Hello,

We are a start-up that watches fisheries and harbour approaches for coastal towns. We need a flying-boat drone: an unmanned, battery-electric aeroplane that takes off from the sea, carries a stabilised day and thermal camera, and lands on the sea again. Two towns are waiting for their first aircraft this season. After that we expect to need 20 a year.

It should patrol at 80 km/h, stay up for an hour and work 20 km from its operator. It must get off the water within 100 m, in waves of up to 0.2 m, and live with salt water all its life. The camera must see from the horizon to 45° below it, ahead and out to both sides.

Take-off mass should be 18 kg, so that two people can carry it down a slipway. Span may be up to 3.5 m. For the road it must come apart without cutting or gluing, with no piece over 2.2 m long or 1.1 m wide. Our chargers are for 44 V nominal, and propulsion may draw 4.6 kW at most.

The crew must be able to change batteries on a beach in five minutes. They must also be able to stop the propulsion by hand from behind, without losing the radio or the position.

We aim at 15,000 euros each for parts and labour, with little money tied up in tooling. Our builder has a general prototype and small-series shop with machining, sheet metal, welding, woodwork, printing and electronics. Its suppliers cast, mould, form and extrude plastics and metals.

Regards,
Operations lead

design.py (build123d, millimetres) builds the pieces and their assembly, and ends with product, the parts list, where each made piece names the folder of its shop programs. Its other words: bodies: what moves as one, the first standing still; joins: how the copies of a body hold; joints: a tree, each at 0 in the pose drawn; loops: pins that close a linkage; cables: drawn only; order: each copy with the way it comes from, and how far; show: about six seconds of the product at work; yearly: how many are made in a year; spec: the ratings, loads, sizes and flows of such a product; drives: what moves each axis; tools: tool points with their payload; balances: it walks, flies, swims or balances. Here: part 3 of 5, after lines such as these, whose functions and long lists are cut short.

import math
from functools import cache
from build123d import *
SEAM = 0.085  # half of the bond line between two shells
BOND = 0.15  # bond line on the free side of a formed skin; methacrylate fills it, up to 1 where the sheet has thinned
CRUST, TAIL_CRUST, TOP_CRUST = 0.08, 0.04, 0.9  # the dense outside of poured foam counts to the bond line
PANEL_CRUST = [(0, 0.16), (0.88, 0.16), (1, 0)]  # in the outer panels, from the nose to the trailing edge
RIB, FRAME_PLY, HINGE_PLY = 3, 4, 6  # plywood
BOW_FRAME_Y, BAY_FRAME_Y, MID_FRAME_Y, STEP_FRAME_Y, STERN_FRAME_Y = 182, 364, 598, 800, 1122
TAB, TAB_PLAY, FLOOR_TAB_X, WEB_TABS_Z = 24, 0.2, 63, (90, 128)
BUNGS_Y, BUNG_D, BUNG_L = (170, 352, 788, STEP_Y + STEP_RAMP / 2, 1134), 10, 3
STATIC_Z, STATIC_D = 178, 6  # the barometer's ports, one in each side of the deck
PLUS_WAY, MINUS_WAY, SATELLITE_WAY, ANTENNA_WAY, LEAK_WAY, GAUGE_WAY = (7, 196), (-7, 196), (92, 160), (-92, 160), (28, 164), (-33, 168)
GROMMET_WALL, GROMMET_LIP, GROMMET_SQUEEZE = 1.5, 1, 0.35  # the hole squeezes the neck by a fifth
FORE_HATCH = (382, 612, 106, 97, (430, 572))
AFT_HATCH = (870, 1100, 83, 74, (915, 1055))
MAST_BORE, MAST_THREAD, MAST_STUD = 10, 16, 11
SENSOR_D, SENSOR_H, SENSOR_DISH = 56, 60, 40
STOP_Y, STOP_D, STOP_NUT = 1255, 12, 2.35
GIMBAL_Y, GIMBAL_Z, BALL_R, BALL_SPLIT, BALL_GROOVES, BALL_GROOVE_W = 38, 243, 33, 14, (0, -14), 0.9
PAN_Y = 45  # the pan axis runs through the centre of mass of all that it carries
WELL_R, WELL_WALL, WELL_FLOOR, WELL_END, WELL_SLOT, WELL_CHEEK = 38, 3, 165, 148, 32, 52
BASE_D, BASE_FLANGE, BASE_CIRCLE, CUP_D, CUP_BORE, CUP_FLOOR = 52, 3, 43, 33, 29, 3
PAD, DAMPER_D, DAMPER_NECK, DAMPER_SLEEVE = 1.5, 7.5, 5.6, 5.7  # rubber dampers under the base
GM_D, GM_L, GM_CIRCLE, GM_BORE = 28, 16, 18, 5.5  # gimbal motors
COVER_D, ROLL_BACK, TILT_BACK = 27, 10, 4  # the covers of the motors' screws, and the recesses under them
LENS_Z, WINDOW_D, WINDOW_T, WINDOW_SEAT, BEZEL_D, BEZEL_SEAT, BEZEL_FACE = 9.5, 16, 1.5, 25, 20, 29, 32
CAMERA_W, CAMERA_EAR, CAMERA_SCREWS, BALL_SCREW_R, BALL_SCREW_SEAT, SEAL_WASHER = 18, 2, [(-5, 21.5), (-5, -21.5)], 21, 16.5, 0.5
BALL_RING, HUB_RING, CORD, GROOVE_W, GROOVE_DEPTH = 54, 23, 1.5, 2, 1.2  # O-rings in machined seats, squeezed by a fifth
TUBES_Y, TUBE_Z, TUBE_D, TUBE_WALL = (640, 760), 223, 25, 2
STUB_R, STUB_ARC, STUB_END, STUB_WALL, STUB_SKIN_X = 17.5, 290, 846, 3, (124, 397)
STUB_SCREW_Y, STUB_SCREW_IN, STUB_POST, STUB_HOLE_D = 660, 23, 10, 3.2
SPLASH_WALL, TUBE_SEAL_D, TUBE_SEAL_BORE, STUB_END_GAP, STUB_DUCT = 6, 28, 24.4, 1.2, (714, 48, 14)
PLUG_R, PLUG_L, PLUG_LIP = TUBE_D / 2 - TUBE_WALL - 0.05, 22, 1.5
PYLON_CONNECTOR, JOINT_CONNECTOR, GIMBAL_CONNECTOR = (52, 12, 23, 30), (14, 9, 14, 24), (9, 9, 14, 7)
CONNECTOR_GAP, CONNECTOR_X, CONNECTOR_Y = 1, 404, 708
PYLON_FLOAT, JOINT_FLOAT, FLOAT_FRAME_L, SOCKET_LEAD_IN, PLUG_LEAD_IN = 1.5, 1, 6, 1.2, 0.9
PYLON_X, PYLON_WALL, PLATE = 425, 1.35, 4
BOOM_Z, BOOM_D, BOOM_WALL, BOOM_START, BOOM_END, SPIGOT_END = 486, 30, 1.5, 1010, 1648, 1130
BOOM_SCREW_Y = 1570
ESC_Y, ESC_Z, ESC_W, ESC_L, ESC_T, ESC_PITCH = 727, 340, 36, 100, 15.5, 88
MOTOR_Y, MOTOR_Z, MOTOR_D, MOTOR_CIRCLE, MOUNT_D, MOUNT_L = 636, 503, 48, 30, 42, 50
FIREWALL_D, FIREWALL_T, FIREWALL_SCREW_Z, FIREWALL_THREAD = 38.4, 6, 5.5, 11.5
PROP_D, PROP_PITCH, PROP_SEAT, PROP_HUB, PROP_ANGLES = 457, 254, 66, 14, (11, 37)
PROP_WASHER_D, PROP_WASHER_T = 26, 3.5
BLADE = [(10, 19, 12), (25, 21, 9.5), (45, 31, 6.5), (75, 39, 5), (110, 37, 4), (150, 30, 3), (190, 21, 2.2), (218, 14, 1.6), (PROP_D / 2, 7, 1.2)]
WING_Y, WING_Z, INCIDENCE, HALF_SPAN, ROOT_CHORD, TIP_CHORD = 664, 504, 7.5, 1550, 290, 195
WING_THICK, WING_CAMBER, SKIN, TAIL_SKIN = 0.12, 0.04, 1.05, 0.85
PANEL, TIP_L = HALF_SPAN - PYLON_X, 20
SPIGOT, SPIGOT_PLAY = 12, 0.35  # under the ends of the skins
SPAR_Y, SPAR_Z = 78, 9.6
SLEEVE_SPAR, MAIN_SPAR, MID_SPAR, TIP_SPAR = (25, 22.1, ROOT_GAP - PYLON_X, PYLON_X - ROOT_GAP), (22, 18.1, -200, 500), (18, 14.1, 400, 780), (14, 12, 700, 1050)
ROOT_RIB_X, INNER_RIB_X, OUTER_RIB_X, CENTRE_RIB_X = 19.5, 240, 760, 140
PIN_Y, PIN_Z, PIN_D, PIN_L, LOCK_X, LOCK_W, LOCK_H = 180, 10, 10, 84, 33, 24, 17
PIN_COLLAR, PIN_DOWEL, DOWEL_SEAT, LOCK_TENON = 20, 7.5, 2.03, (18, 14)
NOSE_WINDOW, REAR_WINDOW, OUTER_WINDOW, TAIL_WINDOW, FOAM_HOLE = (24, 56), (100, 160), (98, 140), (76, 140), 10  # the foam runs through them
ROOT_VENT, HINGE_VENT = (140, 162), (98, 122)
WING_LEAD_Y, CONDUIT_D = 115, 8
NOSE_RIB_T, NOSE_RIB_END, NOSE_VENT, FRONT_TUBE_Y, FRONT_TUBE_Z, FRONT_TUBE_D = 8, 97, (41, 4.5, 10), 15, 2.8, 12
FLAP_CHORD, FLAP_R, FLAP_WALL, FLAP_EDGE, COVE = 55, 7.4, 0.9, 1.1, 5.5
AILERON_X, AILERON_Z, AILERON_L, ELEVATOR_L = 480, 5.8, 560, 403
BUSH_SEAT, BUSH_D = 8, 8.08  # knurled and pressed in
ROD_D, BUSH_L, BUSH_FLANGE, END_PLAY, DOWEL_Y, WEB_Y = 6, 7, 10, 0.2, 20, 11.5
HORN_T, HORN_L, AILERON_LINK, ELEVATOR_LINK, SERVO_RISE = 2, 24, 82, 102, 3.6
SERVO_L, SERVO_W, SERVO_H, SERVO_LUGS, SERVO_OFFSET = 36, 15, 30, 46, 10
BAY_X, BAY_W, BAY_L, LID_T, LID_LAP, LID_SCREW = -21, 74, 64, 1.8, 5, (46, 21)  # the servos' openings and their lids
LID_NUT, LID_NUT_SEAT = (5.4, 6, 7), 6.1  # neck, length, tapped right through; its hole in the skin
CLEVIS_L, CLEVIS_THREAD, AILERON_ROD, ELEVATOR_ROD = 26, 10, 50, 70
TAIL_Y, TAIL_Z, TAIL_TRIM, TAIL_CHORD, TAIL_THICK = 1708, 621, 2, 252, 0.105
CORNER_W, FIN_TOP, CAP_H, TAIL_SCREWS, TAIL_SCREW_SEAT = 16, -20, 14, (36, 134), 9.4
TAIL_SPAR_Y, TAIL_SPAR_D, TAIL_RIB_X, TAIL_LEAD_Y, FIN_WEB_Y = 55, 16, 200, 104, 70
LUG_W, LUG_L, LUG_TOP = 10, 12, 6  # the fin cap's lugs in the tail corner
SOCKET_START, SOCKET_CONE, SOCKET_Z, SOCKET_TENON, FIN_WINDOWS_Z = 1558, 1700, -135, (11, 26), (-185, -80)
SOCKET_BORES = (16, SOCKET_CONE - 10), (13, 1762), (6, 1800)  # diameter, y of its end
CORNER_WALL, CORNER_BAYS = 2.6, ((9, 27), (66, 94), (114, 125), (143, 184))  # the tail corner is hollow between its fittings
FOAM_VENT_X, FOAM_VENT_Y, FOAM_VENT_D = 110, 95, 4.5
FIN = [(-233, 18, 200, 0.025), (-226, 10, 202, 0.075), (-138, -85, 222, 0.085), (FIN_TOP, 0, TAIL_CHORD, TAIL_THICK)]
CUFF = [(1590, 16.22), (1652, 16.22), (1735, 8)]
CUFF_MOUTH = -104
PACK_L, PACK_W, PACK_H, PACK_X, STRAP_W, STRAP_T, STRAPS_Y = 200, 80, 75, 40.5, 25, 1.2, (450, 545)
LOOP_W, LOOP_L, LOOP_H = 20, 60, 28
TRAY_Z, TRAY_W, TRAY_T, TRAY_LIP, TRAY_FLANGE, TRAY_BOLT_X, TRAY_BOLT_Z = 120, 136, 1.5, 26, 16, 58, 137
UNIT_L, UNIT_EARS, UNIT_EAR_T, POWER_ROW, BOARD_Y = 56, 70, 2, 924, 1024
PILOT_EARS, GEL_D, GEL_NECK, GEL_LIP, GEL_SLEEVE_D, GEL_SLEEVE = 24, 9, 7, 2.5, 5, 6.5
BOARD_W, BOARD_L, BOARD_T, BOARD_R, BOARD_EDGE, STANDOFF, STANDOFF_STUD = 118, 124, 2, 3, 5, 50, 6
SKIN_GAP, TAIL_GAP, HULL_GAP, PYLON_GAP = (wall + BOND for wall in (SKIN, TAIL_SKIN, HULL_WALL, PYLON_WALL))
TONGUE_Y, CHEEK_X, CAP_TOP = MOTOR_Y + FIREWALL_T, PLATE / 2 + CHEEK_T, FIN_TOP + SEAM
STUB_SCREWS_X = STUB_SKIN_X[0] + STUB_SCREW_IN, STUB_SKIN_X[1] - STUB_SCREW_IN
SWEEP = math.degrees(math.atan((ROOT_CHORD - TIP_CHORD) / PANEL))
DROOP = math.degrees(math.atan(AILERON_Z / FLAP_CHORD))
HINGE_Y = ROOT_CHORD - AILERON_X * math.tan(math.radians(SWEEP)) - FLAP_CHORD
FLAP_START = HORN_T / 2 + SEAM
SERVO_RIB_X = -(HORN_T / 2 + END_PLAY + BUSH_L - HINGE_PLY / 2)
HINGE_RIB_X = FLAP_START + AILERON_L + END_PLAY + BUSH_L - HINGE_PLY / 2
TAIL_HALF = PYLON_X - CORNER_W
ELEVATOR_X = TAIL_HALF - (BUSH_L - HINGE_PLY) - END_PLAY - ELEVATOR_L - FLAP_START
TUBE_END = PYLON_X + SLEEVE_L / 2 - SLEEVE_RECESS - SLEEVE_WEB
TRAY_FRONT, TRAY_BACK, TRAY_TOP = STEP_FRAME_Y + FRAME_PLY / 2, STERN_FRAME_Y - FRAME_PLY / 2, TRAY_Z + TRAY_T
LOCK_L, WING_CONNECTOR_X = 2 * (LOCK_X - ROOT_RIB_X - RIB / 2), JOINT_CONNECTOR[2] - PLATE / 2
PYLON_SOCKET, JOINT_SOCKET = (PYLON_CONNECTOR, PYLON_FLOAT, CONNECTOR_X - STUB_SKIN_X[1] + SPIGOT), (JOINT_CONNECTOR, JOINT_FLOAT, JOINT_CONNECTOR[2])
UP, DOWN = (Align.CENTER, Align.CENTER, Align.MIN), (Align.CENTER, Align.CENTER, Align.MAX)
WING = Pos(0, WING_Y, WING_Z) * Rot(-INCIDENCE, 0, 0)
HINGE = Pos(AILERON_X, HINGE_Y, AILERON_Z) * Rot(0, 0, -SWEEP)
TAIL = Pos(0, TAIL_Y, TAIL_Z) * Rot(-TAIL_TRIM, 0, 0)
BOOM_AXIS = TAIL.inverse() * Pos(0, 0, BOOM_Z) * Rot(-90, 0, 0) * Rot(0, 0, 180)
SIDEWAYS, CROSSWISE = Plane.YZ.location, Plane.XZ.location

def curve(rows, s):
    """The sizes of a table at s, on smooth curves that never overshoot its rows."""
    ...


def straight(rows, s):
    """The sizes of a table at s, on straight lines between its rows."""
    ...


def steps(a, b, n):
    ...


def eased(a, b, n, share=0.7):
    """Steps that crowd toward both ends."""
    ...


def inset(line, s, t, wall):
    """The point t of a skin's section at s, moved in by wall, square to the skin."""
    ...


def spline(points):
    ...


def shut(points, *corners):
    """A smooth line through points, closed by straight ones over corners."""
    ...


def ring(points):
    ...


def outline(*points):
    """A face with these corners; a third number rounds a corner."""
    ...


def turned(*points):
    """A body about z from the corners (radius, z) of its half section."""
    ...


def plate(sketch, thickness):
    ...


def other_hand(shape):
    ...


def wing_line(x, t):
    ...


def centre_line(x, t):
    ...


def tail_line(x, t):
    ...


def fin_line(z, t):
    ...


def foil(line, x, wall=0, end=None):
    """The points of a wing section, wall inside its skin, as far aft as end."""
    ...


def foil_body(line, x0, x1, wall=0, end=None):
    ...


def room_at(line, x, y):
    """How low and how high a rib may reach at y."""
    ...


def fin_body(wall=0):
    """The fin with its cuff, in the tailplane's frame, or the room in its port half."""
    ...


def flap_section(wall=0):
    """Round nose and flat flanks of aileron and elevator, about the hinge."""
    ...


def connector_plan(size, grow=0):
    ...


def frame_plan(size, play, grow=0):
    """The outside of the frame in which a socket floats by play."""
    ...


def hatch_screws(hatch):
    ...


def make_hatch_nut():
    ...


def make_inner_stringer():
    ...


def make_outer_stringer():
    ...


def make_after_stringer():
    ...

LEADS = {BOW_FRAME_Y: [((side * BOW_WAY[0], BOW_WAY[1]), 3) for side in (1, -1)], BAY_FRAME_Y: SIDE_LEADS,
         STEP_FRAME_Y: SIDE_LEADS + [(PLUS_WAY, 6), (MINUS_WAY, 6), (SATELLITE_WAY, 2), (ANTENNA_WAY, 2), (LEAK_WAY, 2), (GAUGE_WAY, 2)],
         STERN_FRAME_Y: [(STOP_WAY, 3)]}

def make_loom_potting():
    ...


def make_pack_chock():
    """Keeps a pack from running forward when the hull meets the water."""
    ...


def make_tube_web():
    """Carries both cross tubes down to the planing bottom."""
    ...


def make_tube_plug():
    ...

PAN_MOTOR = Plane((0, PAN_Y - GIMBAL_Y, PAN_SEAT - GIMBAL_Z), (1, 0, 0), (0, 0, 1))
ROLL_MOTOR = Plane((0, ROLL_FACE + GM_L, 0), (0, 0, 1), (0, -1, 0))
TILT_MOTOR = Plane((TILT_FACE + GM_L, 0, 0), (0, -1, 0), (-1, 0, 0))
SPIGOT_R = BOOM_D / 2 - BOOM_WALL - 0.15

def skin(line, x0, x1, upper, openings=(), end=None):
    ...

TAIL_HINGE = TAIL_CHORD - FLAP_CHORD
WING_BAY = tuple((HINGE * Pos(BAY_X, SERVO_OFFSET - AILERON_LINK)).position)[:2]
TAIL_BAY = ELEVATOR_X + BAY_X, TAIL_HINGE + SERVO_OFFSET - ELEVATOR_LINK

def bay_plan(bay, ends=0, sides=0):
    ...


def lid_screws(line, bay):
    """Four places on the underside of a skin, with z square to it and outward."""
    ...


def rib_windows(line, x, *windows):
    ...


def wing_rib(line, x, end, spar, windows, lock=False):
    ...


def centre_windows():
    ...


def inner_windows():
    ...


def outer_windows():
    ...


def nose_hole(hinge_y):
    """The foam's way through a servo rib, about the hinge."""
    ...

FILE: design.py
def make_root_rib():
    openings = rib_windows(wing_line, ROOT_RIB_X, NOSE_WINDOW, ROOT_VENT) + Pos(WING_LEAD_Y, SPAR_Z) * connector_plan(JOINT_CONNECTOR, BOND)
    return wing_rib(wing_line, ROOT_RIB_X, 255, (SPAR_Y, SPAR_Z, MAIN_SPAR[0]), openings, lock=True)


def make_inner_rib():
    return wing_rib(wing_line, INNER_RIB_X, 238, (SPAR_Y, SPAR_Z, MAIN_SPAR[0]), inner_windows())


def make_outer_rib():
    return wing_rib(wing_line, OUTER_RIB_X, wing_line(OUTER_RIB_X + RIB, 1)[0] - FLAP_CHORD - WEB_Y - RIB / 2 - SEAM, (SPAR_Y, SPAR_Z, MID_SPAR[0]), outer_windows())


def skew_rib(across, spar):
    """A rib square to the aileron's hinge, about the hinge; across is its place along the hinge."""
    sin, cos, tan = (f(math.radians(SWEEP)) for f in (math.sin, math.cos, math.tan))
    face, points = across + HINGE_PLY / 2, []
    for t in steps(-0.94, 0.94, 32):
        x = AILERON_X + face / cos
        for _ in range(3):
            x = AILERON_X + face / cos + (wing_line(x, t)[0] - HINGE_Y) * tan
        y, z = inset(wing_line, x, t, SKIN_GAP)
        points.append(((y - HINGE_Y + face * sin) / cos, z - AILERON_Z))
    with BuildSketch() as sketch:
        add(Face(shut(points)))
        with Locations(((SPAR_Y - HINGE_Y + across * sin) / cos, SPAR_Z - AILERON_Z)):
            Circle(spar / 2 + 0.35, mode=Mode.SUBTRACT)
        Circle(BUSH_SEAT / 2, mode=Mode.SUBTRACT)
    return sketch.sketch


def servo_rib(rib, link, rise):
    with BuildSketch() as sketch:
        add(rib)
        with Locations((SERVO_OFFSET - link, rise)):
            Rectangle(SERVO_L + 0.4, SERVO_W + 0.4, mode=Mode.SUBTRACT)
            with GridLocations(SERVO_LUGS, 0, 2, 1):
                Circle(1.45, mode=Mode.SUBTRACT)
    return sketch.sketch


def make_servo_rib():
    return plate(servo_rib(skew_rib(SERVO_RIB_X, MAIN_SPAR[0]) - nose_hole(HINGE_Y), AILERON_LINK, SERVO_RISE), HINGE_PLY)


def make_hinge_rib():
    x, y, z = (HINGE * Pos(HINGE_RIB_X, 0)).position
    return plate(skew_rib(HINGE_RIB_X, TIP_SPAR[0]) - Pos(-y, -z) * rib_windows(wing_line, x, NOSE_WINDOW, HINGE_VENT), HINGE_PLY)


def make_aileron_web():
    """Closes the wing ahead of the aileron."""
    corners = []
    for across in (SERVO_RIB_X + HINGE_PLY / 2, HINGE_RIB_X - HINGE_PLY / 2):
        x, y, _ = (HINGE * Pos(across, RIB / 2 - WEB_Y, 0)).position
        corners.append([(across, z - AILERON_Z) for z in room_at(wing_line, x, y)])
    return plate(outline(*corners[0], *corners[1][::-1]), RIB)


def make_lock_block():
    """Its tenon, toward -x, sits in the rib; its bore is shut against the foam."""
    with BuildPart() as part:
        with Locations(Plane.YZ.offset(ROOT_RIB_X + RIB / 2 - LOCK_X)):
            Box(LOCK_W, LOCK_H, LOCK_L, align=UP)
            Box(*LOCK_TENON, RIB, align=DOWN)
        with Locations(Plane((ROOT_RIB_X - RIB / 2 - LOCK_X, 0, 0), z_dir=(-1, 0, 0))):
            CounterSinkHole(PIN_D / 2 + 0.2, PIN_D / 2 + 0.9, RIB + LOCK_L - 1.5, 90)
        with Locations((0, 0, LOCK_H / 2)):
            Hole(2.25, LOCK_H - 2)
    return part.part


def rib_room(place, windows, thickness=RIB):
    """What a rib takes out of the foam."""
    return place * SIDEWAYS * plate(outline((-300, -40), (300, -40), (300, 40), (-300, 40)) - windows, thickness)


def span_hole(y, z, d, x0, x1):
    return Pos((x0 + x1) / 2, y, z) * SIDEWAYS * make_tube(d, 0, x1 - x0)


def lock_room():
    """A lock block and the well over its screw, from the root of a panel."""
    with BuildPart() as part:
        with Locations((ROOT_RIB_X + RIB / 2, PIN_Y, PIN_Z)):
            Box(2 * LOCK_L, LOCK_W, LOCK_H)
        with Locations((LOCK_X, PIN_Y, PIN_Z)):
            Cylinder(4.5, 30, align=UP)
    return part.part


def servo_room(bay):
    """A soft plug under the lid keeps it free of foam."""
    return plate(bay_plan(bay, LID_SCREW[0] + 10 - BAY_W / 2), 80)


def make_centre_foam():
    half = PYLON_X - ROOT_RIB_X - RIB / 2
    with BuildPart() as part:
        add(foil_body(centre_line, -half, half, SKIN_GAP + CRUST))
        add([span_hole(SPAR_Y, SPAR_Z, SLEEVE_SPAR[0], *SLEEVE_SPAR[2:]), span_hole(FRONT_TUBE_Y, FRONT_TUBE_Z, FRONT_TUBE_D, *SLEEVE_SPAR[2:])], mode=Mode.SUBTRACT)
        add([rib_room(Pos(k * CENTRE_RIB_X, 0), centre_windows()) for k in (1, -1)], mode=Mode.SUBTRACT)
        add([Pos(-PYLON_X, 0) * lock_room(), Pos(PYLON_X, 0) * other_hand(lock_room())], mode=Mode.SUBTRACT)
    return part.part


@cache
def make_port_wing_foam():
    def section(x):
        return shut([(x, *inset(wing_line, x, t, SKIN_GAP + straight(PANEL_CRUST, abs(t))[0])) for t in steps(-0.997, 0.997, 32)])

    with BuildPart() as part:
        add(Solid.make_loft([section(ROOT_RIB_X + RIB / 2), section(PANEL - TIP_L)], ruled=True))
        with Locations(HINGE * Pos(SERVO_RIB_X, -WEB_Y - RIB / 2)):
            Box(PANEL, ROOT_CHORD, 80, align=(Align.MIN, Align.MIN, Align.CENTER), mode=Mode.SUBTRACT)
        with Locations(HINGE * Pos(HINGE_RIB_X - HINGE_PLY / 2, 0)):
            Box(PANEL, 2 * ROOT_CHORD, 80, align=(Align.MIN, Align.CENTER, Align.CENTER), mode=Mode.SUBTRACT)
        for outside, _, x0, x1 in (MAIN_SPAR, MID_SPAR, TIP_SPAR):
            add(span_hole(SPAR_Y, SPAR_Z, outside, x0, x1), mode=Mode.SUBTRACT)
        add([rib_room(Pos(INNER_RIB_X, 0), inner_windows()), rib_room(Pos(OUTER_RIB_X, 0), outer_windows()),
             rib_room(HINGE * Pos(SERVO_RIB_X, 0), nose_hole(HINGE_Y), HINGE_PLY)], mode=Mode.SUBTRACT)
        add([lock_room(), servo_room(WING_BAY), span_hole(WING_LEAD_Y, SPAR_Z, CONDUIT_D, 0, WING_BAY[0])], mode=Mode.SUBTRACT)
        extrude(Plane.YZ * Pos(WING_LEAD_Y, SPAR_Z) * connector_plan(JOINT_CONNECTOR), WING_CONNECTOR_X + CONNECTOR_GAP + JOINT_CONNECTOR[3], mode=Mode.SUBTRACT)
    return part.part


def flap_skin(length):
    with BuildPart() as part:
        extrude(Plane.YZ * (flap_section() - flap_section(FLAP_WALL)), length / 2, both=True)
        split(bisect_by=Plane.XY.offset(SEAM))
    return part.part


def make_aileron_skin():
    return flap_skin(AILERON_L)


def make_elevator_skin():
    return flap_skin(ELEVATOR_L)


def make_flap_rib():
    with BuildSketch() as sketch:
        add(flap_section(FLAP_WALL + BOND))
        Rectangle(72, 20, mode=Mode.INTERSECT)
        Circle(ROD_D / 2 + 0.1, mode=Mode.SUBTRACT)
        with Locations((DOWEL_Y, 0)):
            Circle(1.05, mode=Mode.SUBTRACT)
    return plate(sketch.sketch, RIB)


HORN_HOLES = [(DOWEL_Y, 0, DOWEL_SEAT), (0, -HORN_L, 2.03)]


def horn_blank():
    with BuildSketch() as sketch:
        add(flap_section())
        add(outline((2, -3), (-4.5, -HORN_L - 3.5, 2.5), (3, -HORN_L - 3.5, 3), (16, -3)))
        Circle(ROD_D / 2 + 0.1, mode=Mode.SUBTRACT)
    return sketch.sketch


def make_horn():
    with BuildPart() as part:
        extrude(horn_blank(), HORN_T / 2, both=True)
        for x, y, d in HORN_HOLES:
            with Locations((x, y)):
                Hole(d / 2)
    return part.part


def make_hinge_bush():
    with BuildPart() as part:
        add(turned((0, -HINGE_PLY), (BUSH_D / 2 - 0.3, -HINGE_PLY), (BUSH_D / 2, 0.3 - HINGE_PLY), (BUSH_D / 2, 0), (BUSH_FLANGE / 2, 0),
                   (BUSH_FLANGE / 2, BUSH_L - HINGE_PLY), (0, BUSH_L - HINGE_PLY)))
        Hole(ROD_D / 2 + 0.05)
    return part.part


def tail_openings():
    return {"servo": bay_plan(TAIL_BAY)}


def make_tail_upper_skin():
    return skin(tail_line, SEAM - TAIL_HALF, TAIL_HALF - SEAM, True, end=TAIL_HINGE - COVE)


FOAM_VENTS = [(k * FOAM_VENT_X, FOAM_VENT_Y) for k in (1, -1)]


def make_tail_lower_skin():
    with BuildPart() as part:
        add(skin(tail_line, SEAM - TAIL_HALF, TAIL_HALF - SEAM, False, tail_openings(), TAIL_HINGE - COVE))
        with Locations(*FOAM_VENTS):
            Hole(FOAM_VENT_D / 2)
        with Locations(*lid_screws(tail_line, TAIL_BAY)):
            Cylinder(LID_NUT_SEAT / 2, 6, mode=Mode.SUBTRACT)
    return part.part


def make_tail_rib():
    return wing_rib(tail_line, 0, TAIL_HINGE - WEB_Y - RIB / 2, (TAIL_SPAR_Y, 0, TAIL_SPAR_D), rib_windows(tail_line, 0, TAIL_WINDOW))

def make_tail_servo_rib():
    with BuildSketch() as sketch:
        add(Face(shut([(y - TAIL_HINGE, z) for y, z in foil(tail_line, 0, TAIL_GAP, TAIL_HINGE)])))
        Circle(FLAP_R - 0.4)
        Circle(BUSH_SEAT / 2, mode=Mode.SUBTRACT)
        with Locations((TAIL_SPAR_Y - TAIL_HINGE, 0)):
            Circle(TAIL_SPAR_D / 2 + 0.1, mode=Mode.SUBTRACT)
        add(nose_hole(TAIL_HINGE), mode=Mode.SUBTRACT)
    return plate(servo_rib(sketch.sketch, ELEVATOR_LINK, 0), HINGE_PLY)


TAIL_WEB_L = TAIL_HALF - SPIGOT - 8


def make_tail_web():
    with BuildSketch() as sketch:
        Rectangle(TAIL_WEB_L, 2 * room_at(tail_line, 0, TAIL_HINGE - WEB_Y + RIB / 2)[1] + 2 * BOND)
    return plate(sketch.sketch, RIB)


def make_tail_foam():
    half = TAIL_HALF - SPIGOT
    with BuildPart() as part:
        add(foil_body(tail_line, -half, half, TAIL_GAP + TAIL_CRUST, TAIL_HINGE - WEB_Y - RIB / 2))
        add([span_hole(TAIL_SPAR_Y, 0, TAIL_SPAR_D, -PYLON_X, PYLON_X), span_hole(TAIL_LEAD_Y, 0, CONDUIT_D, -PYLON_X, TAIL_BAY[0])], mode=Mode.SUBTRACT)
        add([rib_room(Pos(k * TAIL_RIB_X, 0), rib_windows(tail_line, 0, TAIL_WINDOW)) for k in (1, -1)], mode=Mode.SUBTRACT)
        add([rib_room(Pos(ELEVATOR_X + SERVO_RIB_X, TAIL_HINGE), nose_hole(TAIL_HINGE), HINGE_PLY), servo_room(TAIL_BAY)], mode=Mode.SUBTRACT)
    return part.part


# Where the tailplane's lead meets the fin's: z is up, toward the plug
TAIL_CONNECTOR = Pos(0, TAIL_LEAD_Y, CAP_TOP) * Rot(0, 0, 90)


@cache
def make_port_tail_corner():
    """Turns the tailplane's section down into the fin's."""
    def section(y, wall=0):
        half, inboard, foot = tail_line(0, -math.sqrt(y / TAIL_CHORD))[1] - wall, -CORNER_W - (SPIGOT + 1) * (wall > 0), CAP_TOP - wall
        corners = [(half, y, 0), (half, y, foot), (-half, y, foot), (-half, y, -half), (inboard, y, -half), (inboard, y, half), (0, y, half)]
        turn = Edge.make_three_point_arc(corners[-1], (half * math.sqrt(0.5), y, half * math.sqrt(0.5)), corners[0])
        return Wire([*(Edge.make_line(a, b) for a, b in zip(corners, corners[1:])), turn])

    with BuildPart() as part:
        add(Solid.make_loft([section(TAIL_CHORD * t * t) for t in steps(0.04, 1, 18)]))
        add(foil_body(tail_line, -CORNER_W - SPIGOT, -CORNER_W, TAIL_SKIN + SPIGOT_PLAY, TAIL_HINGE - 20))
        for bay in CORNER_BAYS:
            add(Solid.make_loft([section(y, CORNER_WALL) for y in steps(*bay, 2)]), mode=Mode.SUBTRACT)
        extrude(TAIL_CONNECTOR * connector_plan(JOINT_CONNECTOR, BOND), CONNECTOR_GAP + JOINT_CONNECTOR[3], mode=Mode.SUBTRACT)
        with Locations(*[(LUG_W / 2, y, FIN_TOP) for y in TAIL_SCREWS]):
            Box(LUG_W + 0.4, LUG_L + 0.4, LUG_TOP + 0.4 - FIN_TOP, align=(Align.MAX, Align.CENTER, Align.MIN), mode=Mode.SUBTRACT)
        with Locations(Plane.YZ.offset(-CORNER_W - SPIGOT)):
            with Locations((TAIL_SPAR_Y, 0)):
                Cylinder(TAIL_SPAR_D / 2 + 0.15, CORNER_W + SPIGOT, align=UP, mode=Mode.SUBTRACT)
            with Locations((TAIL_LEAD_Y, 0)):
                Cylinder(CONDUIT_D / 2, CORNER_W + SPIGOT, align=UP, mode=Mode.SUBTRACT)
        with Locations(Plane((-CORNER_W, TAIL_HINGE, 0), z_dir=(-1, 0, 0))):
            Hole(BUSH_SEAT / 2, HINGE_PLY + 1)
        with Locations(*[Plane((20, y, 0), z_dir=(1, 0, 0)) for y in TAIL_SCREWS]):
            CounterBoreHole(2.25, 4.1, 20 - TAIL_SCREW_SEAT, 20)
    return part.part


def make_starboard_tail_corner():
    return other_hand(make_port_tail_corner())


@cache
def make_port_fin_shell():
    with BuildPart() as part:
        add(fin_body())
        add(fin_body(SKIN), mode=Mode.SUBTRACT)
        split(bisect_by=Plane.YZ.offset(SEAM))
        split(bisect_by=Plane.XY.offset(FIN_TOP - SEAM), keep=Keep.BOTTOM)
        split(bisect_by=Plane.XZ.offset(-CUFF_MOUTH), keep=Keep.BOTTOM)
    return part.part


def make_starboard_fin_shell():
    return other_hand(make_port_fin_shell())


def fin_half(z, y):
    """How far from the fin's middle a part inside it may reach."""
    front, back, _ = straight(FIN, z)
    return inset(fin_line, z, math.sqrt((y - front) / (back - front)), SKIN_GAP)[0]


def fin_block(levels, front, back, play=0):
    """What fills the fin between levels, from front(z) to back(z)."""
    def section(z):
        side = [(fin_half(z, y) - play, y, z) for y in eased(front(z), back(z), 12)]
        other = [(-x, y, z) for x, y, z in side[::-1]]
        return Wire([spline(side), Edge.make_line(side[-1], other[0]), spline(other), Edge.make_line(other[-1], side[0])])
    return Solid.make_loft([section(z) for z in levels], ruled=True)


def make_fin_cap():
    """Two lugs locate the tailplane and take its screws; between them sits the elevator's socket or, to port, the compass."""
    with BuildPart() as part:
        add(fin_block((CAP_TOP - CAP_H, CAP_TOP), lambda z: TAIL_SCREWS[0] - LUG_L, lambda z: TAIL_SCREWS[1] + LUG_L))
        with Locations(*[(0, y, CAP_TOP) for y in TAIL_SCREWS]):
            Box(LUG_W, LUG_L, LUG_TOP - CAP_TOP, align=UP)
        chamfer([edge for face in part.faces().group_by(Axis.Z)[-1] for edge in face.edges()], 1)
        extrude(TAIL_CONNECTOR * frame_plan(JOINT_CONNECTOR, JOINT_FLOAT, BOND), -CAP_H, mode=Mode.SUBTRACT)
        with Locations(*[Plane((0, y, 0), z_dir=(1, 0, 0)) for y in TAIL_SCREWS]):
            Hole(2.5)
    return part.part


def fin_windows():
    with BuildSketch() as sketch:
        with Locations(*[(0, z) for z in FIN_WINDOWS_Z]):
            Circle(CONDUIT_D / 2)
    return sketch.sketch


def make_fin_web():
    levels = [FIN[1][0] + 4, FIN[2][0], CAP_TOP - CAP_H]
    side = [(min(fin_half(z, FIN_WEB_Y + k * RIB / 2) for k in (1, -1)), z) for z in (*steps(levels[0], levels[1], 4), *steps(levels[1], levels[2], 2)[1:])]
    with BuildSketch() as sketch:
        add(outline(*side, *[(-x, z) for x, z in side[::-1]]))
        add(fin_windows(), mode=Mode.SUBTRACT)
        with Locations((0, SOCKET_Z)):
            Rectangle(*(size + TAB_PLAY for size in SOCKET_TENON), mode=Mode.SUBTRACT)
    return plate(sketch.sketch, RIB)


def make_fin_socket():
    """Carries the boom on to the fin's web: a spigot with a shoulder, a rib that is bonded to both shells, and a tenon."""
    low, high, r = SOCKET_Z - SOCKET_TENON[1] / 2, SOCKET_Z + SOCKET_TENON[1] / 2, BOOM_D / 2
    with BuildPart() as part:
        add(BOOM_AXIS * turned((0, SOCKET_START), (SPIGOT_R - 1, SOCKET_START), (SPIGOT_R, SOCKET_START + 1), (SPIGOT_R, BOOM_END), (r, BOOM_END), (r, CUFF[1][0]),
                               (straight(CUFF, SOCKET_CONE)[0] - SKIN_GAP, SOCKET_CONE), (0, SOCKET_CONE)))
        add(fin_block((low, FIN[2][0], high), lambda z: -44, lambda z: FIN_WEB_Y - RIB / 2))
        with Locations((0, FIN_WEB_Y, SOCKET_Z)):
            Box(SOCKET_TENON[0], RIB, SOCKET_TENON[1])
        with Locations(BOOM_AXIS * Pos(0, 0, SOCKET_START)):
            for bore, end in SOCKET_BORES:
                Cylinder(bore / 2, end - SOCKET_START, align=UP, mode=Mode.SUBTRACT)
        with Locations(TAIL.inverse() * Pos(0, BOOM_SCREW_Y, BOOM_Z + r)):
            Hole(1.2, 10.5)
    return part.part


def make_fin_foam():
    def edge(k, by):
        return lambda z: straight(FIN, z)[k] + by
    with BuildPart() as part:
        add(fin_block((FIN[1][0], FIN[2][0], CAP_TOP - CAP_H), edge(0, 8), edge(1, -5), CRUST))
        add(Pos(0, FIN_WEB_Y) * CROSSWISE * plate(outline((-20, -240), (20, -240), (20, 0), (-20, 0)) - fin_windows(), RIB), mode=Mode.SUBTRACT)
        with Locations((0, FIN_WEB_Y, SOCKET_Z)):
            Box(40, 200, SOCKET_TENON[1], align=(Align.CENTER, Align.MAX, Align.CENTER), mode=Mode.SUBTRACT)
        with Locations(BOOM_AXIS * Pos(0, 0, SOCKET_CONE)):
            Cylinder(BOOM_D / 2 + 0.2, 150, align=DOWN, mode=Mode.SUBTRACT)
        front, back = TAIL_LEAD_Y - CONDUIT_D / 2, TAIL_LEAD_Y + CONDUIT_D / 2
        extrude(Plane.YZ * outline((FIN_WEB_Y, SOCKET_Z - 2), (back, SOCKET_Z - 2), (back, 0), (front, 0), (front, SOCKET_Z + 7, 10), (FIN_WEB_Y, SOCKET_Z + 7)),
                CONDUIT_D / 2, both=True, mode=Mode.SUBTRACT)
        extrude(TAIL_CONNECTOR * connector_plan(JOINT_CONNECTOR, 2 * JOINT_FLOAT), -CAP_H - 3, mode=Mode.SUBTRACT)  # a soft plug keeps the socket free
    return part.part


# ---------------------------------------------------------------- bought parts

def make_tube(outside, bore, length):
    with BuildPart() as part:
        Cylinder(outside / 2, length)
        if bore:
            Hole(bore / 2)
    return part.part


def make_boom():
    """The hole for the fin's screw is drilled with the tail in place."""
    with BuildPart() as part:
        add(make_tube(*BOOM_TUBE))
        with Locations(Plane((0, BOOM_D / 2, (BOOM_START + BOOM_END) / 2 - BOOM_SCREW_Y), z_dir=(0, 1, 0))):
            Hole(1.5, 2 * BOOM_WALL)
    return part.part


def make_screw(d, length, head, height, key, dome=False):
    """A socket screw: ISO 4762, or ISO 7380 with a dome."""
    crown = [(head / 2, height / 6), (0.45 * head, 0.45 * height), (0.33 * head, 0.85 * height), (0.22 * head, height)] if dome else [(head / 2, 0.9 * height), (0.46 * head, height)]
    with BuildPart() as part:
        add(turned((0, -length), (0.38 * d, -length), (d / 2, 0.12 * d - length), (d / 2, 0), (head / 2, 0), *crown, (0, height)))
        with BuildSketch(Plane.XY.offset(height)):
            RegularPolygon(key / 2, 6, major_radius=False)
        extrude(amount=-0.55 * height, mode=Mode.SUBTRACT)
    return part.part


def make_countersunk_screw(d, length, key):
    """ISO 10642, from the top of its head."""
    with BuildPart() as part:
        add(turned((0, -length), (0.4 * d, -length), (d / 2, 0.1 * d - length), (d / 2, -0.62 * d), (1.12 * d, 0), (0, 0)))
        with BuildSketch():
            RegularPolygon(key / 2, 6, major_radius=False)
        extrude(amount=-0.44 * d, mode=Mode.SUBTRACT)
    return part.part


def make_tapping_screw(d, length, head, height):
    return turned((0, -length), (0.2, -length), (d / 2, 0.8 * d - length), (d / 2, 0), (head / 2, 0), (head / 2, 0.6 * height), (head / 3, height), (0, height))


def make_nut(d, flats, height, collar=0):
    with BuildPart() as part:
        with BuildSketch():
            RegularPolygon(flats / 2, 6, major_radius=False)
        extrude(amount=height)
        if collar:
            with Locations((0, 0, height)):
                Cone(0.47 * flats, 0.4 * flats, collar, align=UP)
        Hole(d / 2)
    return part.part


def make_ring(outside, bore, z0, z1):
    """A washer, insert, standoff, pin or rod."""
    return turned((bore / 2, z0), (outside / 2, z0), (outside / 2, z1), (bore / 2, z1))


def make_o_ring(bore):
    with BuildPart() as part:
        Torus((bore + CORD) / 2, CORD / 2)
    return part.part


def make_standoff():
    with BuildPart() as part:
        with BuildSketch():
            RegularPolygon(2.75, 6, major_radius=False)
        extrude(amount=STANDOFF)
        Cylinder(1.5, STANDOFF_STUD, align=DOWN)
        with Locations((0, 0, STANDOFF)):
            Hole(1.5, 8)
    return part.part


def make_socket(size, play=0, back=0):
    """It opens toward +z, at z = 0. One that floats has a flange, which slides in a frame whose far face lies back behind the mouth."""
    with BuildPart() as part:
        extrude(connector_plan(size), -size[2])
        extrude(connector_plan(size, -1.5), -8, mode=Mode.SUBTRACT)
        chamfer(part.faces().sort_by(Axis.Z)[-1].inner_wires()[0].edges(), SOCKET_LEAD_IN)
        if play:
            extrude(Pos(0, 0, FLOAT_FRAME_L / 2 - back) * connector_plan(size, 2 * play), 1, both=True)
    return part.part


def make_socket_frame(size, play, back):
    middle = Pos(0, 0, FLOAT_FRAME_L / 2 - back)
    with BuildPart() as part:
        extrude(middle * (frame_plan(size, play) - connector_plan(size, play)), FLOAT_FRAME_L / 2, both=True)
        extrude(middle * connector_plan(size, 3 * play), 1.02, both=True, mode=Mode.SUBTRACT)
    return part.part


def make_plug(size):
    """As it stands in its socket."""
    with BuildPart() as part:
        extrude(Pos(0, 0, -6) * connector_plan(size, -1.52), 6 + CONNECTOR_GAP)
        chamfer(part.faces().sort_by(Axis.Z)[0].edges(), PLUG_LEAD_IN)
        extrude(Pos(0, 0, CONNECTOR_GAP) * connector_plan(size), size[3])
    return part.part


def make_compass():
    with BuildPart() as part:
        extrude(Pos(0, 0, -CAP_H) * frame_plan(JOINT_CONNECTOR, JOINT_FLOAT), FLOAT_FRAME_L)
    return part.part


def make_drain_plug():
    """A flanged socket with its slotted bung screwed in; its neck is hardly longer than the skin is thick, so that no water stands round it."""
    with BuildPart() as part:
        add(turned((0, -BUNG_L), (BUNG_D / 2, -BUNG_L), (BUNG_D / 2, 0.05), (8, 0.05), (8, 0.6), (7, 1.4), (4.4, 1.4), (4.4, 0.9), (4, 0.9), (4, 1.4), (0, 1.4)))
        with Locations((0, 0, 1.4)):
            Box(6, 1.2, 3, mode=Mode.SUBTRACT)
    return part.part


def make_static_port():
    """A flat flange, a membrane that keeps water out, and a nipple for the hose."""
    return turned((0, -14), (1.5, -14), (1.5, -6), (STATIC_D / 2, -6), (STATIC_D / 2, 0.05), (6, 0.05), (5.5, 0.8), (1, 0.8), (1, -1), (0, -1))


def make_grommet(bore, neck, lip, wall, thick=GROMMET_LIP):
    """About the middle of the wall that it sits in."""
    half = [(bore / 2, wall / 2 + thick), (lip / 2, wall / 2 + thick), (lip / 2, wall / 2), (neck / 2, wall / 2)]
    return turned(*half, *[(r, -z) for r, z in half[::-1]])


def make_lead_grommet(d):
    """Drawn as it is before its hole squeezes it."""
    return make_grommet(d, d + 2 * (GROMMET_WALL + GROMMET_SQUEEZE), d + 2 * (GROMMET_WALL + GROMMET_LIP), FRAME_PLY)


def make_motor_cover():
    """A blanking plug, drawn as it is before the recess squeezes its skirt."""
    r, skirt = COVER_D / 2, GM_CIRCLE / 2 + 3.15
    return turned((0, 0), (skirt - 1, 0), (skirt - 1, -2), (skirt - 0.3, -2), (skirt, -1.5), (skirt, 0), (r, 0), (r - 0.6, 0.8), (0, 1))


def make_lead_plug():
    """Both halves of an in-line connector, mated."""
    return turned((1.5, -10), (3, -10), (3.5, -4), (4, -4), (4, 4), (3.5, 4), (3, 10), (1.5, 10))


def make_clevis_pin():
    return turned((0, 3.8), (2, 3.8), (2, 3), (1, 3), (1, -3.05), (0.75, -3.05), (0.75, -3.5), (1, -3.5), (1, -4), (0.8, -4.2), (0, -4.2))


def make_pin_clip():
    with BuildSketch() as sketch:
        Circle(2)
        Circle(0.75, mode=Mode.SUBTRACT)
        Rectangle(3, 1.28, align=(Align.MIN, Align.CENTER), mode=Mode.SUBTRACT)
    with BuildPart() as part:
        extrude(sketch.sketch, 0.4)
    return part.part


def make_clinch_nut():
    return turned((1.5, -0.9), (2.1, -0.9), (2.1, 0), (3.15, 0), (3.15, 1.5), (1.5, 1.5))


MOTOR_BEARINGS = (1, 36)


def make_motor_stator():
    """Foot, bearing tube and twelve wound teeth; z is forward from the mounting face."""
    with BuildPart() as part:
        add(turned((0, 0), (MOTOR_D / 2 - 3, 0), (MOTOR_D / 2, 3), (MOTOR_D / 2, 7), (11, 7), (11, 42), (0, 42)))
        with Locations((0, 0, 11)):
            with PolarLocations(15, 12):
                Box(9, 4.6, 30, align=UP)
            with PolarLocations(19.6, 12):
                Box(1.2, 8, 30, align=UP)
        Hole(5.5)
        for z in MOTOR_BEARINGS:
            with Locations((0, 0, z)):
                Cylinder(7.5, 5, align=UP, mode=Mode.SUBTRACT)
        with PolarLocations(MOTOR_CIRCLE / 2, 4, 45):
            Cylinder(2, 7, align=UP, mode=Mode.SUBTRACT)
    return part.part


def make_motor_rotor():
    """Bell with fourteen magnets, shaft and propeller adapter."""
    r = MOTOR_D / 2
    with BuildPart() as part:
        add(turned((0, 0.5), (4, 0.5), (4, 0.9), (3, 0.9), (3, 41.1), (4.2, 41.1), (4.2, 46), (r - 4, 46), (r - 1.5, 43), (r - 1.5, 7.6), (r, 7.6), (r, 39), (r - 0.6, 39.5), (r, 40),
                   (r, 46), (r - 5, 52), (13, 54), (13, 58), (11, 59), (11, PROP_SEAT), (4, PROP_SEAT), (4, 97), (3, 98), (0, 98)))
        with Locations((0, 0, 11)):
            with PolarLocations(r - 2.3, 14):
                Box(1.8, 7, 30, align=UP)
        with Locations((0, 0, 43.5)):
            with PolarLocations(r - 3, 6):
                Box(10, 12, 4, align=UP, mode=Mode.SUBTRACT)
    return part.part


def make_motor_bearing():
    return turned((3, 0), (4.5, 0), (4.5, 0.4), (6.3, 0.4), (6.3, 0), (7.5, 0), (7.5, 5), (6.3, 5), (6.3, 4.6), (4.5, 4.6), (4.5, 5), (3, 5))


@cache
def make_propeller():
    """The port propeller: z is forward, and the blade along +y leads toward +x."""
    def section(r, chord, thick):
        pitch = math.atan(PROP_PITCH / (2 * math.pi * max(r, 55))) * min(r / 40, 1)
        points = []
        for a in steps(0, 2 * math.pi, 12):
            u, v = chord * (0.5 * math.cos(a) - 0.06 * min(r / 60, 1)), thick / 2 * math.sin(a) * (1 + 0.3 * math.cos(a))
            points.append((u * math.cos(pitch) - v * math.sin(pitch), r, PROP_HUB / 2 + u * math.sin(pitch) + v * math.cos(pitch)))
        return ring(points)

    blade = Solid.make_loft([section(r, *curve(BLADE, r)) for r in eased(BLADE[0][0], BLADE[-1][0], 14)])
    with BuildPart() as part:
        Cylinder(16, PROP_HUB, align=UP)
        with PolarLocations(0, 2):
            add(blade)
        Hole(4.05)
    return part.part


def make_propeller_washer():
    return turned((4.1, 0), (PROP_WASHER_D / 2, 0), (PROP_WASHER_D / 2, 1.5), (8, PROP_WASHER_T), (4.1, PROP_WASHER_T))


def make_controller():
    with BuildPart() as part:
        with BuildSketch():
            RectangleRounded(ESC_W, ESC_L, 4)
            with GridLocations(0, ESC_PITCH, 1, 2):
                Circle(1.7, mode=Mode.SUBTRACT)
        extrude(amount=ESC_T / 2, both=True)
    return part.part


SERVO_LUG_Z = SERVO_RIB_X - HINGE_PLY / 2


def make_servo_case():
    """z is the output's axis, with the arm's plane at 0; the case lies toward +x."""
    with BuildPart() as part:
        with BuildSketch(Plane.XY.offset(-4)):
            with Locations((SERVO_OFFSET, 0)):
                RectangleRounded(SERVO_L, SERVO_W, 2)
        extrude(amount=-SERVO_H)
        with BuildSketch(Plane.XY.offset(SERVO_LUG_Z)):
            with Locations((SERVO_OFFSET, 0)):
                RectangleRounded(SERVO_LUGS + 7, SERVO_W - 3, 2)
                with GridLocations(SERVO_LUGS, 0, 2, 1):
                    Circle(1.45, mode=Mode.SUBTRACT)
        extrude(amount=-2)
        with Locations((0, 0, -4)):
            Hole(3.03, 10)
    return part.part


def spline_shaft(play):
    with BuildSketch() as sketch:
        Circle(2.5 + play)
        Rectangle(6, 4.4 + 2 * play, mode=Mode.INTERSECT)
    return sketch.sketch


def make_servo_output():
    with BuildPart() as part:
        with Locations((0, 0, -3.5)):
            Cylinder(3, 10.4, align=DOWN)
        extrude(spline_shaft(0), -3.5)
        Hole(1.25, 7)
    return part.part


def make_servo_arm():
    with BuildPart() as part:
        with BuildSketch():
            with Locations((0, -HORN_L / 2)):
                SlotCenterToCenter(HORN_L, 7, rotation=90)
        extrude(amount=HORN_T / 2, both=True)
        with Locations((0, 0, HORN_T / 2)):
            Cylinder(4.5, 4.2, align=DOWN)
        extrude(spline_shaft(0.02), -4, mode=Mode.SUBTRACT)
        Hole(1.35)
        with Locations((0, -HORN_L)):
            Hole(1.025)
    return part.part


def make_clevis():
    """Its pin lies along z, its thread along +x."""
    with BuildPart() as part:
        with Locations((5, 0)):
            Box(16, 5.5, 6)
        with Locations(Plane.YZ.offset(13)):
            Cylinder(2.7, CLEVIS_L - 13, align=UP)
        with Locations((3, 0)):
            Box(14, 6, HORN_T + 0.3, mode=Mode.SUBTRACT)
        Hole(1.015)
        with Locations(Plane.YZ.offset(CLEVIS_L)):
            Hole(1.5, CLEVIS_THREAD + 3)
    return part.part


def make_gimbal_stator():
    with BuildPart() as part:
        add(turned((4.05, 0), (GM_D / 2, 0), (GM_D / 2, 4), (11.5, 4), (11.5, 11), (4.05, 11)))
        with PolarLocations(GM_CIRCLE / 2, 3):
            Cylinder(1, 4, align=UP, mode=Mode.SUBTRACT)
    return part.part


def make_gimbal_rotor():
    r = GM_D / 2
    with BuildPart() as part:
        add(turned((GM_BORE / 2, 0.5), (4, 0.5), (4, 11.1), (5, 11.1), (5, 11.8), (12, 11.8), (12, 4.4), (r, 4.4), (r, GM_L), (GM_BORE / 2, GM_L)))
        with Locations((0, 0, GM_L)):
            with PolarLocations(GM_CIRCLE / 2, 3):
                Hole(1, 3.5)
    return part.part


def make_camera():
    with BuildPart() as part:
        with Locations((0, -5.5, 0)):
            Box(CAMERA_W, 23, 36)
        with Locations(*[Plane((0, -17, k * LENS_Z), z_dir=(0, -1, 0)) for k in (1, -1)]):
            add(turned((0, 0), (7, 0), (7, 4.7), (6.2, 5.5), (0, 5.5)))
        with BuildSketch(Plane.YZ.offset(CAMERA_W / 2)):
            with Locations((CAMERA_SCREWS[0][0], 0)):
                SlotCenterToCenter(2 * CAMERA_SCREWS[0][1], 6, rotation=90)
            with Locations(*CAMERA_SCREWS):
                Circle(1.2, mode=Mode.SUBTRACT)
        extrude(amount=-CAMERA_EAR)
    return part.part


def make_wind_sensor():
    """A reflector on six posts, over the body that holds the transducers."""
    r = SENSOR_D / 2
    with BuildPart() as part:
        add(turned((0, 0), (r - 4, 0), (r, 4), (r, 18), (r - 3, 22), (r - 3, 24), (0, 24)))
        add(turned((0, 30), (r - 3, 30), (r - 1, 33), (r - 1, 42), (r - 2, 43), (r - 2, 45), (r - 1, 46), (r - 1, SENSOR_H - 3), (r - 4, SENSOR_H), (0, SENSOR_H)))
        with Locations((0, 0, 24)):
            Cylinder(r - 12, 6, align=UP)
            with PolarLocations(r - 6, 6):
                Cylinder(2, 6, align=UP)
        Cylinder(MAST_THREAD / 2, MAST_STUD + 2, align=UP, mode=Mode.SUBTRACT)
        with Locations((0, 0, SENSOR_H)):
            Hole(SENSOR_DISH / 2, 0.8)
    return part.part


SOCKET_Y, SOCKET_H, GAUGE_X = 78, 9, 28


def make_pack():
    """Thirty-six 21700 cells, with a keyed socket at each end, two small ones for its gauge's bus, and a webbing loop to lift it by."""
    with BuildPart() as part:
        Box(PACK_W, PACK_L, PACK_H, align=UP)
        fillet(part.edges().filter_by(Axis.Y), 6)
        with Locations((0, SOCKET_Y, PACK_H), (0, -SOCKET_Y, PACK_H)):
            Box(16, 20, SOCKET_H, align=UP)
        with Locations((GAUGE_X, SOCKET_Y, PACK_H), (-GAUGE_X, SOCKET_Y, PACK_H)):
            Cylinder(4, SOCKET_H, align=UP)
        with BuildSketch(Plane.YZ):
            with Locations((0, PACK_H)):
                Ellipse(LOOP_L / 2, LOOP_H)
                Ellipse(LOOP_L / 2 - STRAP_T, LOOP_H - STRAP_T, mode=Mode.SUBTRACT)
        extrude(amount=LOOP_W / 2, both=True)
    return part.part


def make_strap():
    half, top = PACK_X + PACK_W / 2, PACK_H + FRAME_PLY
    def band(out):
        return outline((-half - out, -out, out + 0.05), (half + out, -out, out + 0.05), (half + out, top + out, 6 + out), (-half - out, top + out, 6 + out))
    with BuildPart() as part:
        extrude(Plane.XZ * (band(STRAP_T) - band(0)), STRAP_W / 2, both=True)
    return part.part


TERMINAL_H = 6
# Terminals on top of each unit: x, y from its middle
SWITCH_POSTS = {"in plus": (14, 18), "out plus": (-14, 18), "in minus": (-14, -18), "out minus": (14, -18), "coil": (14, 0), "current": (-14, 0)}
FUSE_POSTS = {"in": (0, -18), "out": (0, 18), "tap": (0, 0)}
BRANCH_POSTS = {"in": (0, 0), "port": (10, -18), "starboard": (-10, -18)}
PILOT_POSTS = {"board": (2, 22), "static": (0, 0), "leak": (0, -22), "current": (-12, -22), "satellite": (12, -22), "wind": (-12, -11), "compass": (0, -11),
               "bilge": (12, -11), "radio": (-12, 11), "computer": (12, 11), "packs": (-12, 22)}
COMPUTER_POSTS = {"supply": (-6, 22), "pilot": (-6, 11), "gimbal": (-6, -11), "radio": (-12, -22)}
RADIO_POSTS = {"supply": (0, 22), "pilot": (-2, 11), "computer": (-2, -11), "fore antenna": (-13, -22), "after antenna": (-13, 11)}


def make_unit(unit, posts, ribs=0, ears=(0,), hole=3.4):
    """A potted box with ears at both ends, and its terminals on top."""
    _, _, width, height = unit
    with BuildPart() as part:
        with BuildSketch():
            RectangleRounded(width, UNIT_L, 3)
        extrude(amount=height)
        with BuildSketch():
            with Locations(*[(x, 0) for x in ears]):
                SlotCenterToCenter(UNIT_EARS, 11, rotation=90)
                with GridLocations(0, UNIT_EARS, 1, 2):
                    Circle(hole / 2, mode=Mode.SUBTRACT)
        extrude(amount=UNIT_EAR_T)
        with Locations(*[(x, y, height) for x, y in posts.values()]):
            Box(10, 8, TERMINAL_H, align=UP)
        if ribs:
            with Locations((width / 2 - 8, 0, height)):
                with GridLocations(0, 5, 1, ribs):
                    Box(12, 2, 4, align=UP)
    return part.part


def make_puck(width, length, height):
    with BuildPart() as part:
        with BuildSketch():
            RectangleRounded(width, length, width / 5)
        extrude(amount=height)
        chamfer(part.faces().sort_by(Axis.Z)[-1].edges(), height / 5)
    return part.part


def make_stop_button():
    """Flat, so that a wave or a rope can't press it."""
    return turned((0, -22), (STOP_D / 2, -22), (STOP_D / 2, 0), (8, 0), (8, 0.8), (7, 1.5), (4.8, 1.5), (4.8, 1), (4.5, 1), (4.5, 1.5), (0, 1.5))


# ---------------------------------------------------------------- places; port copies come first

def across(place, symmetric="y"):
    """The same place to starboard, for a piece that is symmetric in its own x, y or z."""
    plane = Plane(place)
    origin, x, z = (Vector(-v.X, v.Y, v.Z) for v in (plane.origin, plane.x_dir, plane.z_dir))
    return Plane(origin, -x if symmetric == "x" else x, -z if symmetric == "z" else z).location


def pair(*places, symmetric="y"):
    return [*places, *(across(place, symmetric) for place in places)]


def twice(*places):
    """The same places on both pylons."""
    return [pylon * place for pylon in PYLONS for place in places]


def circle_of(place, d, count, start=0):
    return [place * Rot(0, 0, start + 360 * k / count) * Pos(d / 2, 0) for k in range(count)]


def linkages(aileron, elevator, *places, symmetric="y"):
    """The same places at both ailerons and at the elevator."""
    return pair(*[aileron * place for place in places], symmetric=symmetric) + [elevator * place for place in places]


def flap_places(*places):
    """Places along the port aileron and the port half of the elevator, from their lengths and middles."""
    flaps = [(AILERON * Pos(FLAP_START + AILERON_L / 2, 0), AILERON_L), (ELEVATOR * Pos(FLAP_START + ELEVATOR_L / 2, 0), ELEVATOR_L)]
    return [[middle * place(length) for place in places] for middle, length in flaps]


OVER = Rot(180, 0, 0)
PYLONS = [Pos(PYLON_X, 0, 0), Pos(-PYLON_X, 0, 0)]
PORT_PANEL, STARBOARD_PANEL = twice(WING)
PORT_TAIL, STARBOARD_TAIL = twice(TAIL)
MOTORS = twice(Pos(0, MOTOR_Y, MOTOR_Z) * CROSSWISE)
PROPELLERS = [motor * Rot(0, 0, angle) for motor, angle in zip(MOTORS, PROP_ANGLES)]
LOCKS = pair(*[PORT_PANEL * Rot(0, 0, turn) * Pos(LOCK_X, k * PIN_Y, PIN_Z) for turn, k in ((0, 1), (180, -1))])
MOTOR_SCREWS = [place for motor in MOTORS for place in circle_of(motor * Pos(0, 0, -FIREWALL_T) * OVER, MOTOR_CIRCLE, 4)]
DRAG_PINS = twice(WING * Pos(0, PIN_Y, PIN_Z) * SIDEWAYS)
STUB_SCREWS = pair(*[Pos(x, STUB_SCREW_Y, TUBE_Z) * Rot(turn, 0, 0) * Pos(0, 0, STUB_R) for turn in (0, 180) for x in STUB_SCREWS_X])
PYLON_JOINTS = pair(Pos(CONNECTOR_X, CONNECTOR_Y, TUBE_Z) * SIDEWAYS)
JOINTS_ALOFT = [*pair(PORT_PANEL * Pos(WING_CONNECTOR_X, WING_LEAD_Y, SPAR_Z) * SIDEWAYS), STARBOARD_TAIL * TAIL_CONNECTOR]
COOLING_X = PYLON_X - PLATE / 2 - ESC_T

AILERON_HINGE = PORT_PANEL * HINGE
AILERON, ELEVATOR = AILERON_HINGE * Rot(-DROOP, 0, 0), TAIL * Pos(ELEVATOR_X, TAIL_HINGE, 0)
HORNS = AILERON * SIDEWAYS, ELEVATOR * SIDEWAYS
SERVOS = AILERON_HINGE * SIDEWAYS * Pos(-AILERON_LINK, SERVO_RISE), ELEVATOR * SIDEWAYS * Pos(-ELEVATOR_LINK, 0)
ARMS = SERVOS[0] * Rot(0, 0, -DROOP), SERVOS[1]
RODS = ARMS[0] * Pos(0, -HORN_L) * Rot(0, 0, DROOP - math.degrees(math.atan(SERVO_RISE / AILERON_LINK))), ARMS[1] * Pos(0, -HORN_L)
ROD_SPANS = math.hypot(AILERON_LINK, SERVO_RISE), ELEVATOR_LINK
CLEVISES = pair(RODS[0], RODS[0] * Pos(ROD_SPANS[0], 0) * Rot(0, 0, 180)) + [RODS[1], RODS[1] * Pos(ROD_SPANS[1], 0) * Rot(0, 0, 180)]
LUGS = [Pos(SERVO_OFFSET + k * SERVO_LUGS / 2, 0) for k in (1, -1)]
LID_SCREWS = pair(*[PORT_PANEL * place for place in lid_screws(wing_line, WING_BAY)]) + [TAIL * place for place in lid_screws(tail_line, TAIL_BAY)]
# In-line plugs: one under each servo's lid, and one in each boom, which is mated before the fin goes on
LEAD_PLUGS = pair(SERVOS[0] * Pos(SERVO_OFFSET, 0, -SERVO_H - 16)) + [TAIL * Pos(ELEVATOR_X - SERVO_H - 16, TAIL_LEAD_Y) * SIDEWAYS]
LEAD_PLUGS += twice(Pos(0, SOCKET_START - 30, BOOM_Z) * CROSSWISE)
BUSH_X = SERVO_RIB_X + HINGE_PLY / 2
BUSHES = pair(AILERON_HINGE * Pos(BUSH_X, 0) * SIDEWAYS, AILERON_HINGE * Pos(HINGE_RIB_X - HINGE_PLY / 2, 0) * SIDEWAYS * OVER)
BUSHES += [*pair(TAIL * Pos(TAIL_HALF, TAIL_HINGE) * SIDEWAYS * OVER), ELEVATOR * Pos(BUSH_X, 0) * SIDEWAYS]
AILERON_ROD_L, ELEVATOR_ROD_L, TAIL_SPAR_L = HINGE_RIB_X - SERVO_RIB_X + HINGE_PLY, 2 * (TAIL_HALF + HINGE_PLY), 2 * PYLON_X - 1

BALL, WELL = Pos(0, GIMBAL_Y, GIMBAL_Z), Pos(0, PAN_Y, WELL_FLOOR)
GIMBAL_MOTORS = [PAN_MOTOR, ROLL_MOTOR, TILT_MOTOR]
BASE_SCREWS = circle_of(WELL, BASE_CIRCLE, 4, 45)
GROMMETS = {d: [Pos(x, y, z) * CROSSWISE for y, leads in LEADS.items() for (x, z), size in leads if size == d] for d in (2, 3, 6)}
HATCH_SCREWS = hatch_screws(FORE_HATCH) + hatch_screws(AFT_HATCH)

TRAY_BOLTS = [Plane((k * TRAY_BOLT_X, y, TRAY_BOLT_Z), z_dir=(0, way, 0)).location for y, way in ((TRAY_FRONT, 1), (TRAY_BACK, -1)) for k in (1, -1)]
BOARD_Z = TRAY_TOP + STANDOFF
LEAK_Z, LEAK_SIZE, ANTENNA_SIZE, SATELLITE_SIZE = 38, (20, 20, 12), (12, 60, 4), (50, 50, 14)
LEAK_SENSORS = [Pos(LEAK_WAY[0], STEP_FRAME_Y, LEAK_Z) * CROSSWISE * turn * Pos(0, 0, FRAME_PLY / 2) for turn in (Location(), OVER)]
# Upright dipoles ahead of the cross tubes and behind them, so that one always sees the operator
ANTENNAS = Pos(0, BAY_FRAME_Y + FRAME_PLY / 2, 195) * CROSSWISE * OVER, Pos(20, TRAY_BACK, 180) * CROSSWISE
CROSS_TUBE = (TUBE_D, TUBE_D - 2 * TUBE_WALL, 2 * (TUBE_END - PLUG_LIP))
BOOM_TUBE = (BOOM_D, BOOM_D - 2 * BOOM_WALL, BOOM_END - BOOM_START)
FRONT_TUBE = (FRONT_TUBE_D, FRONT_TUBE_D - 2, 2 * (PYLON_X - CHEEK_X - 0.5))
TAIL_TUBE = (TAIL_SPAR_D, TAIL_SPAR_D - 2, TAIL_SPAR_L)


def spar_tube(spar):
    return spar[0], spar[1], spar[3] - spar[2]


def spar_place(spar):
    return Pos((spar[2] + spar[3]) / 2, SPAR_Y, SPAR_Z) * SIDEWAYS


if __name__ == "__main__":
    hatch_nut, hatch_screw, clinch_nut, short_screw = make_hatch_nut(), make_screw(3, 8, 5.7, 1.65, 2, True), make_clinch_nut(), make_screw(3, 6, 5.5, 3, 2.5)
    tube_web, pack, strap, standoff = make_tube_web(), make_pack(), make_strap(), make_standoff()
    tray_bolt, washer, lock_nut = make_screw(4, 12, 7, 4, 3), make_ring(9, 4.3, 0, 0.8), make_nut(4, 7, 3.2, 1.8)
    cross_tube, tube_plug, tube_bolt = make_tube(*CROSS_TUBE), make_tube_plug(), make_screw(6, 16, 10, 6, 5)
    base_insert, base_screw, base_washer = make_ring(4, 3, -4, 0), make_screw(3, 10, 5.5, 3, 2.5), make_ring(7, 3.2, 0, 0.5)
    damper, damper_sleeve = make_grommet(4, DAMPER_NECK, DAMPER_D, BASE_FLANGE, PAD), make_ring(4, 3.1, 0, DAMPER_SLEEVE)
    gel_grommet, gel_sleeve = make_grommet(GEL_SLEEVE_D, GEL_NECK, GEL_D, UNIT_EAR_T, GEL_LIP), make_ring(GEL_SLEEVE_D, 3.1, 0, GEL_SLEEVE)
    pilot_washer, pilot_screw = make_ring(GEL_D, 3.2, 0, 0.8), make_screw(3, 12, 5.5, 3, 2.5)
    small_screw, rotor_screw = make_screw(2, 6, 3.8, 2, 1.5), make_screw(2, 8, 3.8, 2, 1.5)
    chock, thin_grommet, grommet, main_grommet = make_pack_chock(), make_lead_grommet(2), make_lead_grommet(3), make_lead_grommet(6)
    inner_stringer, outer_stringer, after_stringer, loom_potting = make_inner_stringer(), make_outer_stringer(), make_after_stringer(), make_loom_potting()
    drain_plug, static_port, leak_sensor, antenna = make_drain_plug(), make_static_port(), make_puck(*LEAK_SIZE), make_puck(*ANTENNA_SIZE)
    gimbal_stator, gimbal_rotor, ball_screw, motor_cover = make_gimbal_stator(), make_gimbal_rotor(), make_screw(2, 12, 3.8, 2, 1.5), make_motor_cover()
    seal_washer, tapping_screw, tube_seal = make_ring(5, 2.2, 0, SEAL_WASHER), make_tapping_screw(2.9, 9.5, 5.5, 2.41), make_ring(TUBE_SEAL_D, TUBE_SEAL_BORE, 0, SPLASH_WALL)
    pylon_socket, pylon_socket_frame, pylon_plug = make_socket(*PYLON_SOCKET), make_socket_frame(*PYLON_SOCKET), make_plug(PYLON_CONNECTOR)
    joint_socket, joint_socket_frame, joint_plug = make_socket(*JOINT_SOCKET), make_socket_frame(*JOINT_SOCKET), make_plug(JOINT_CONNECTOR)
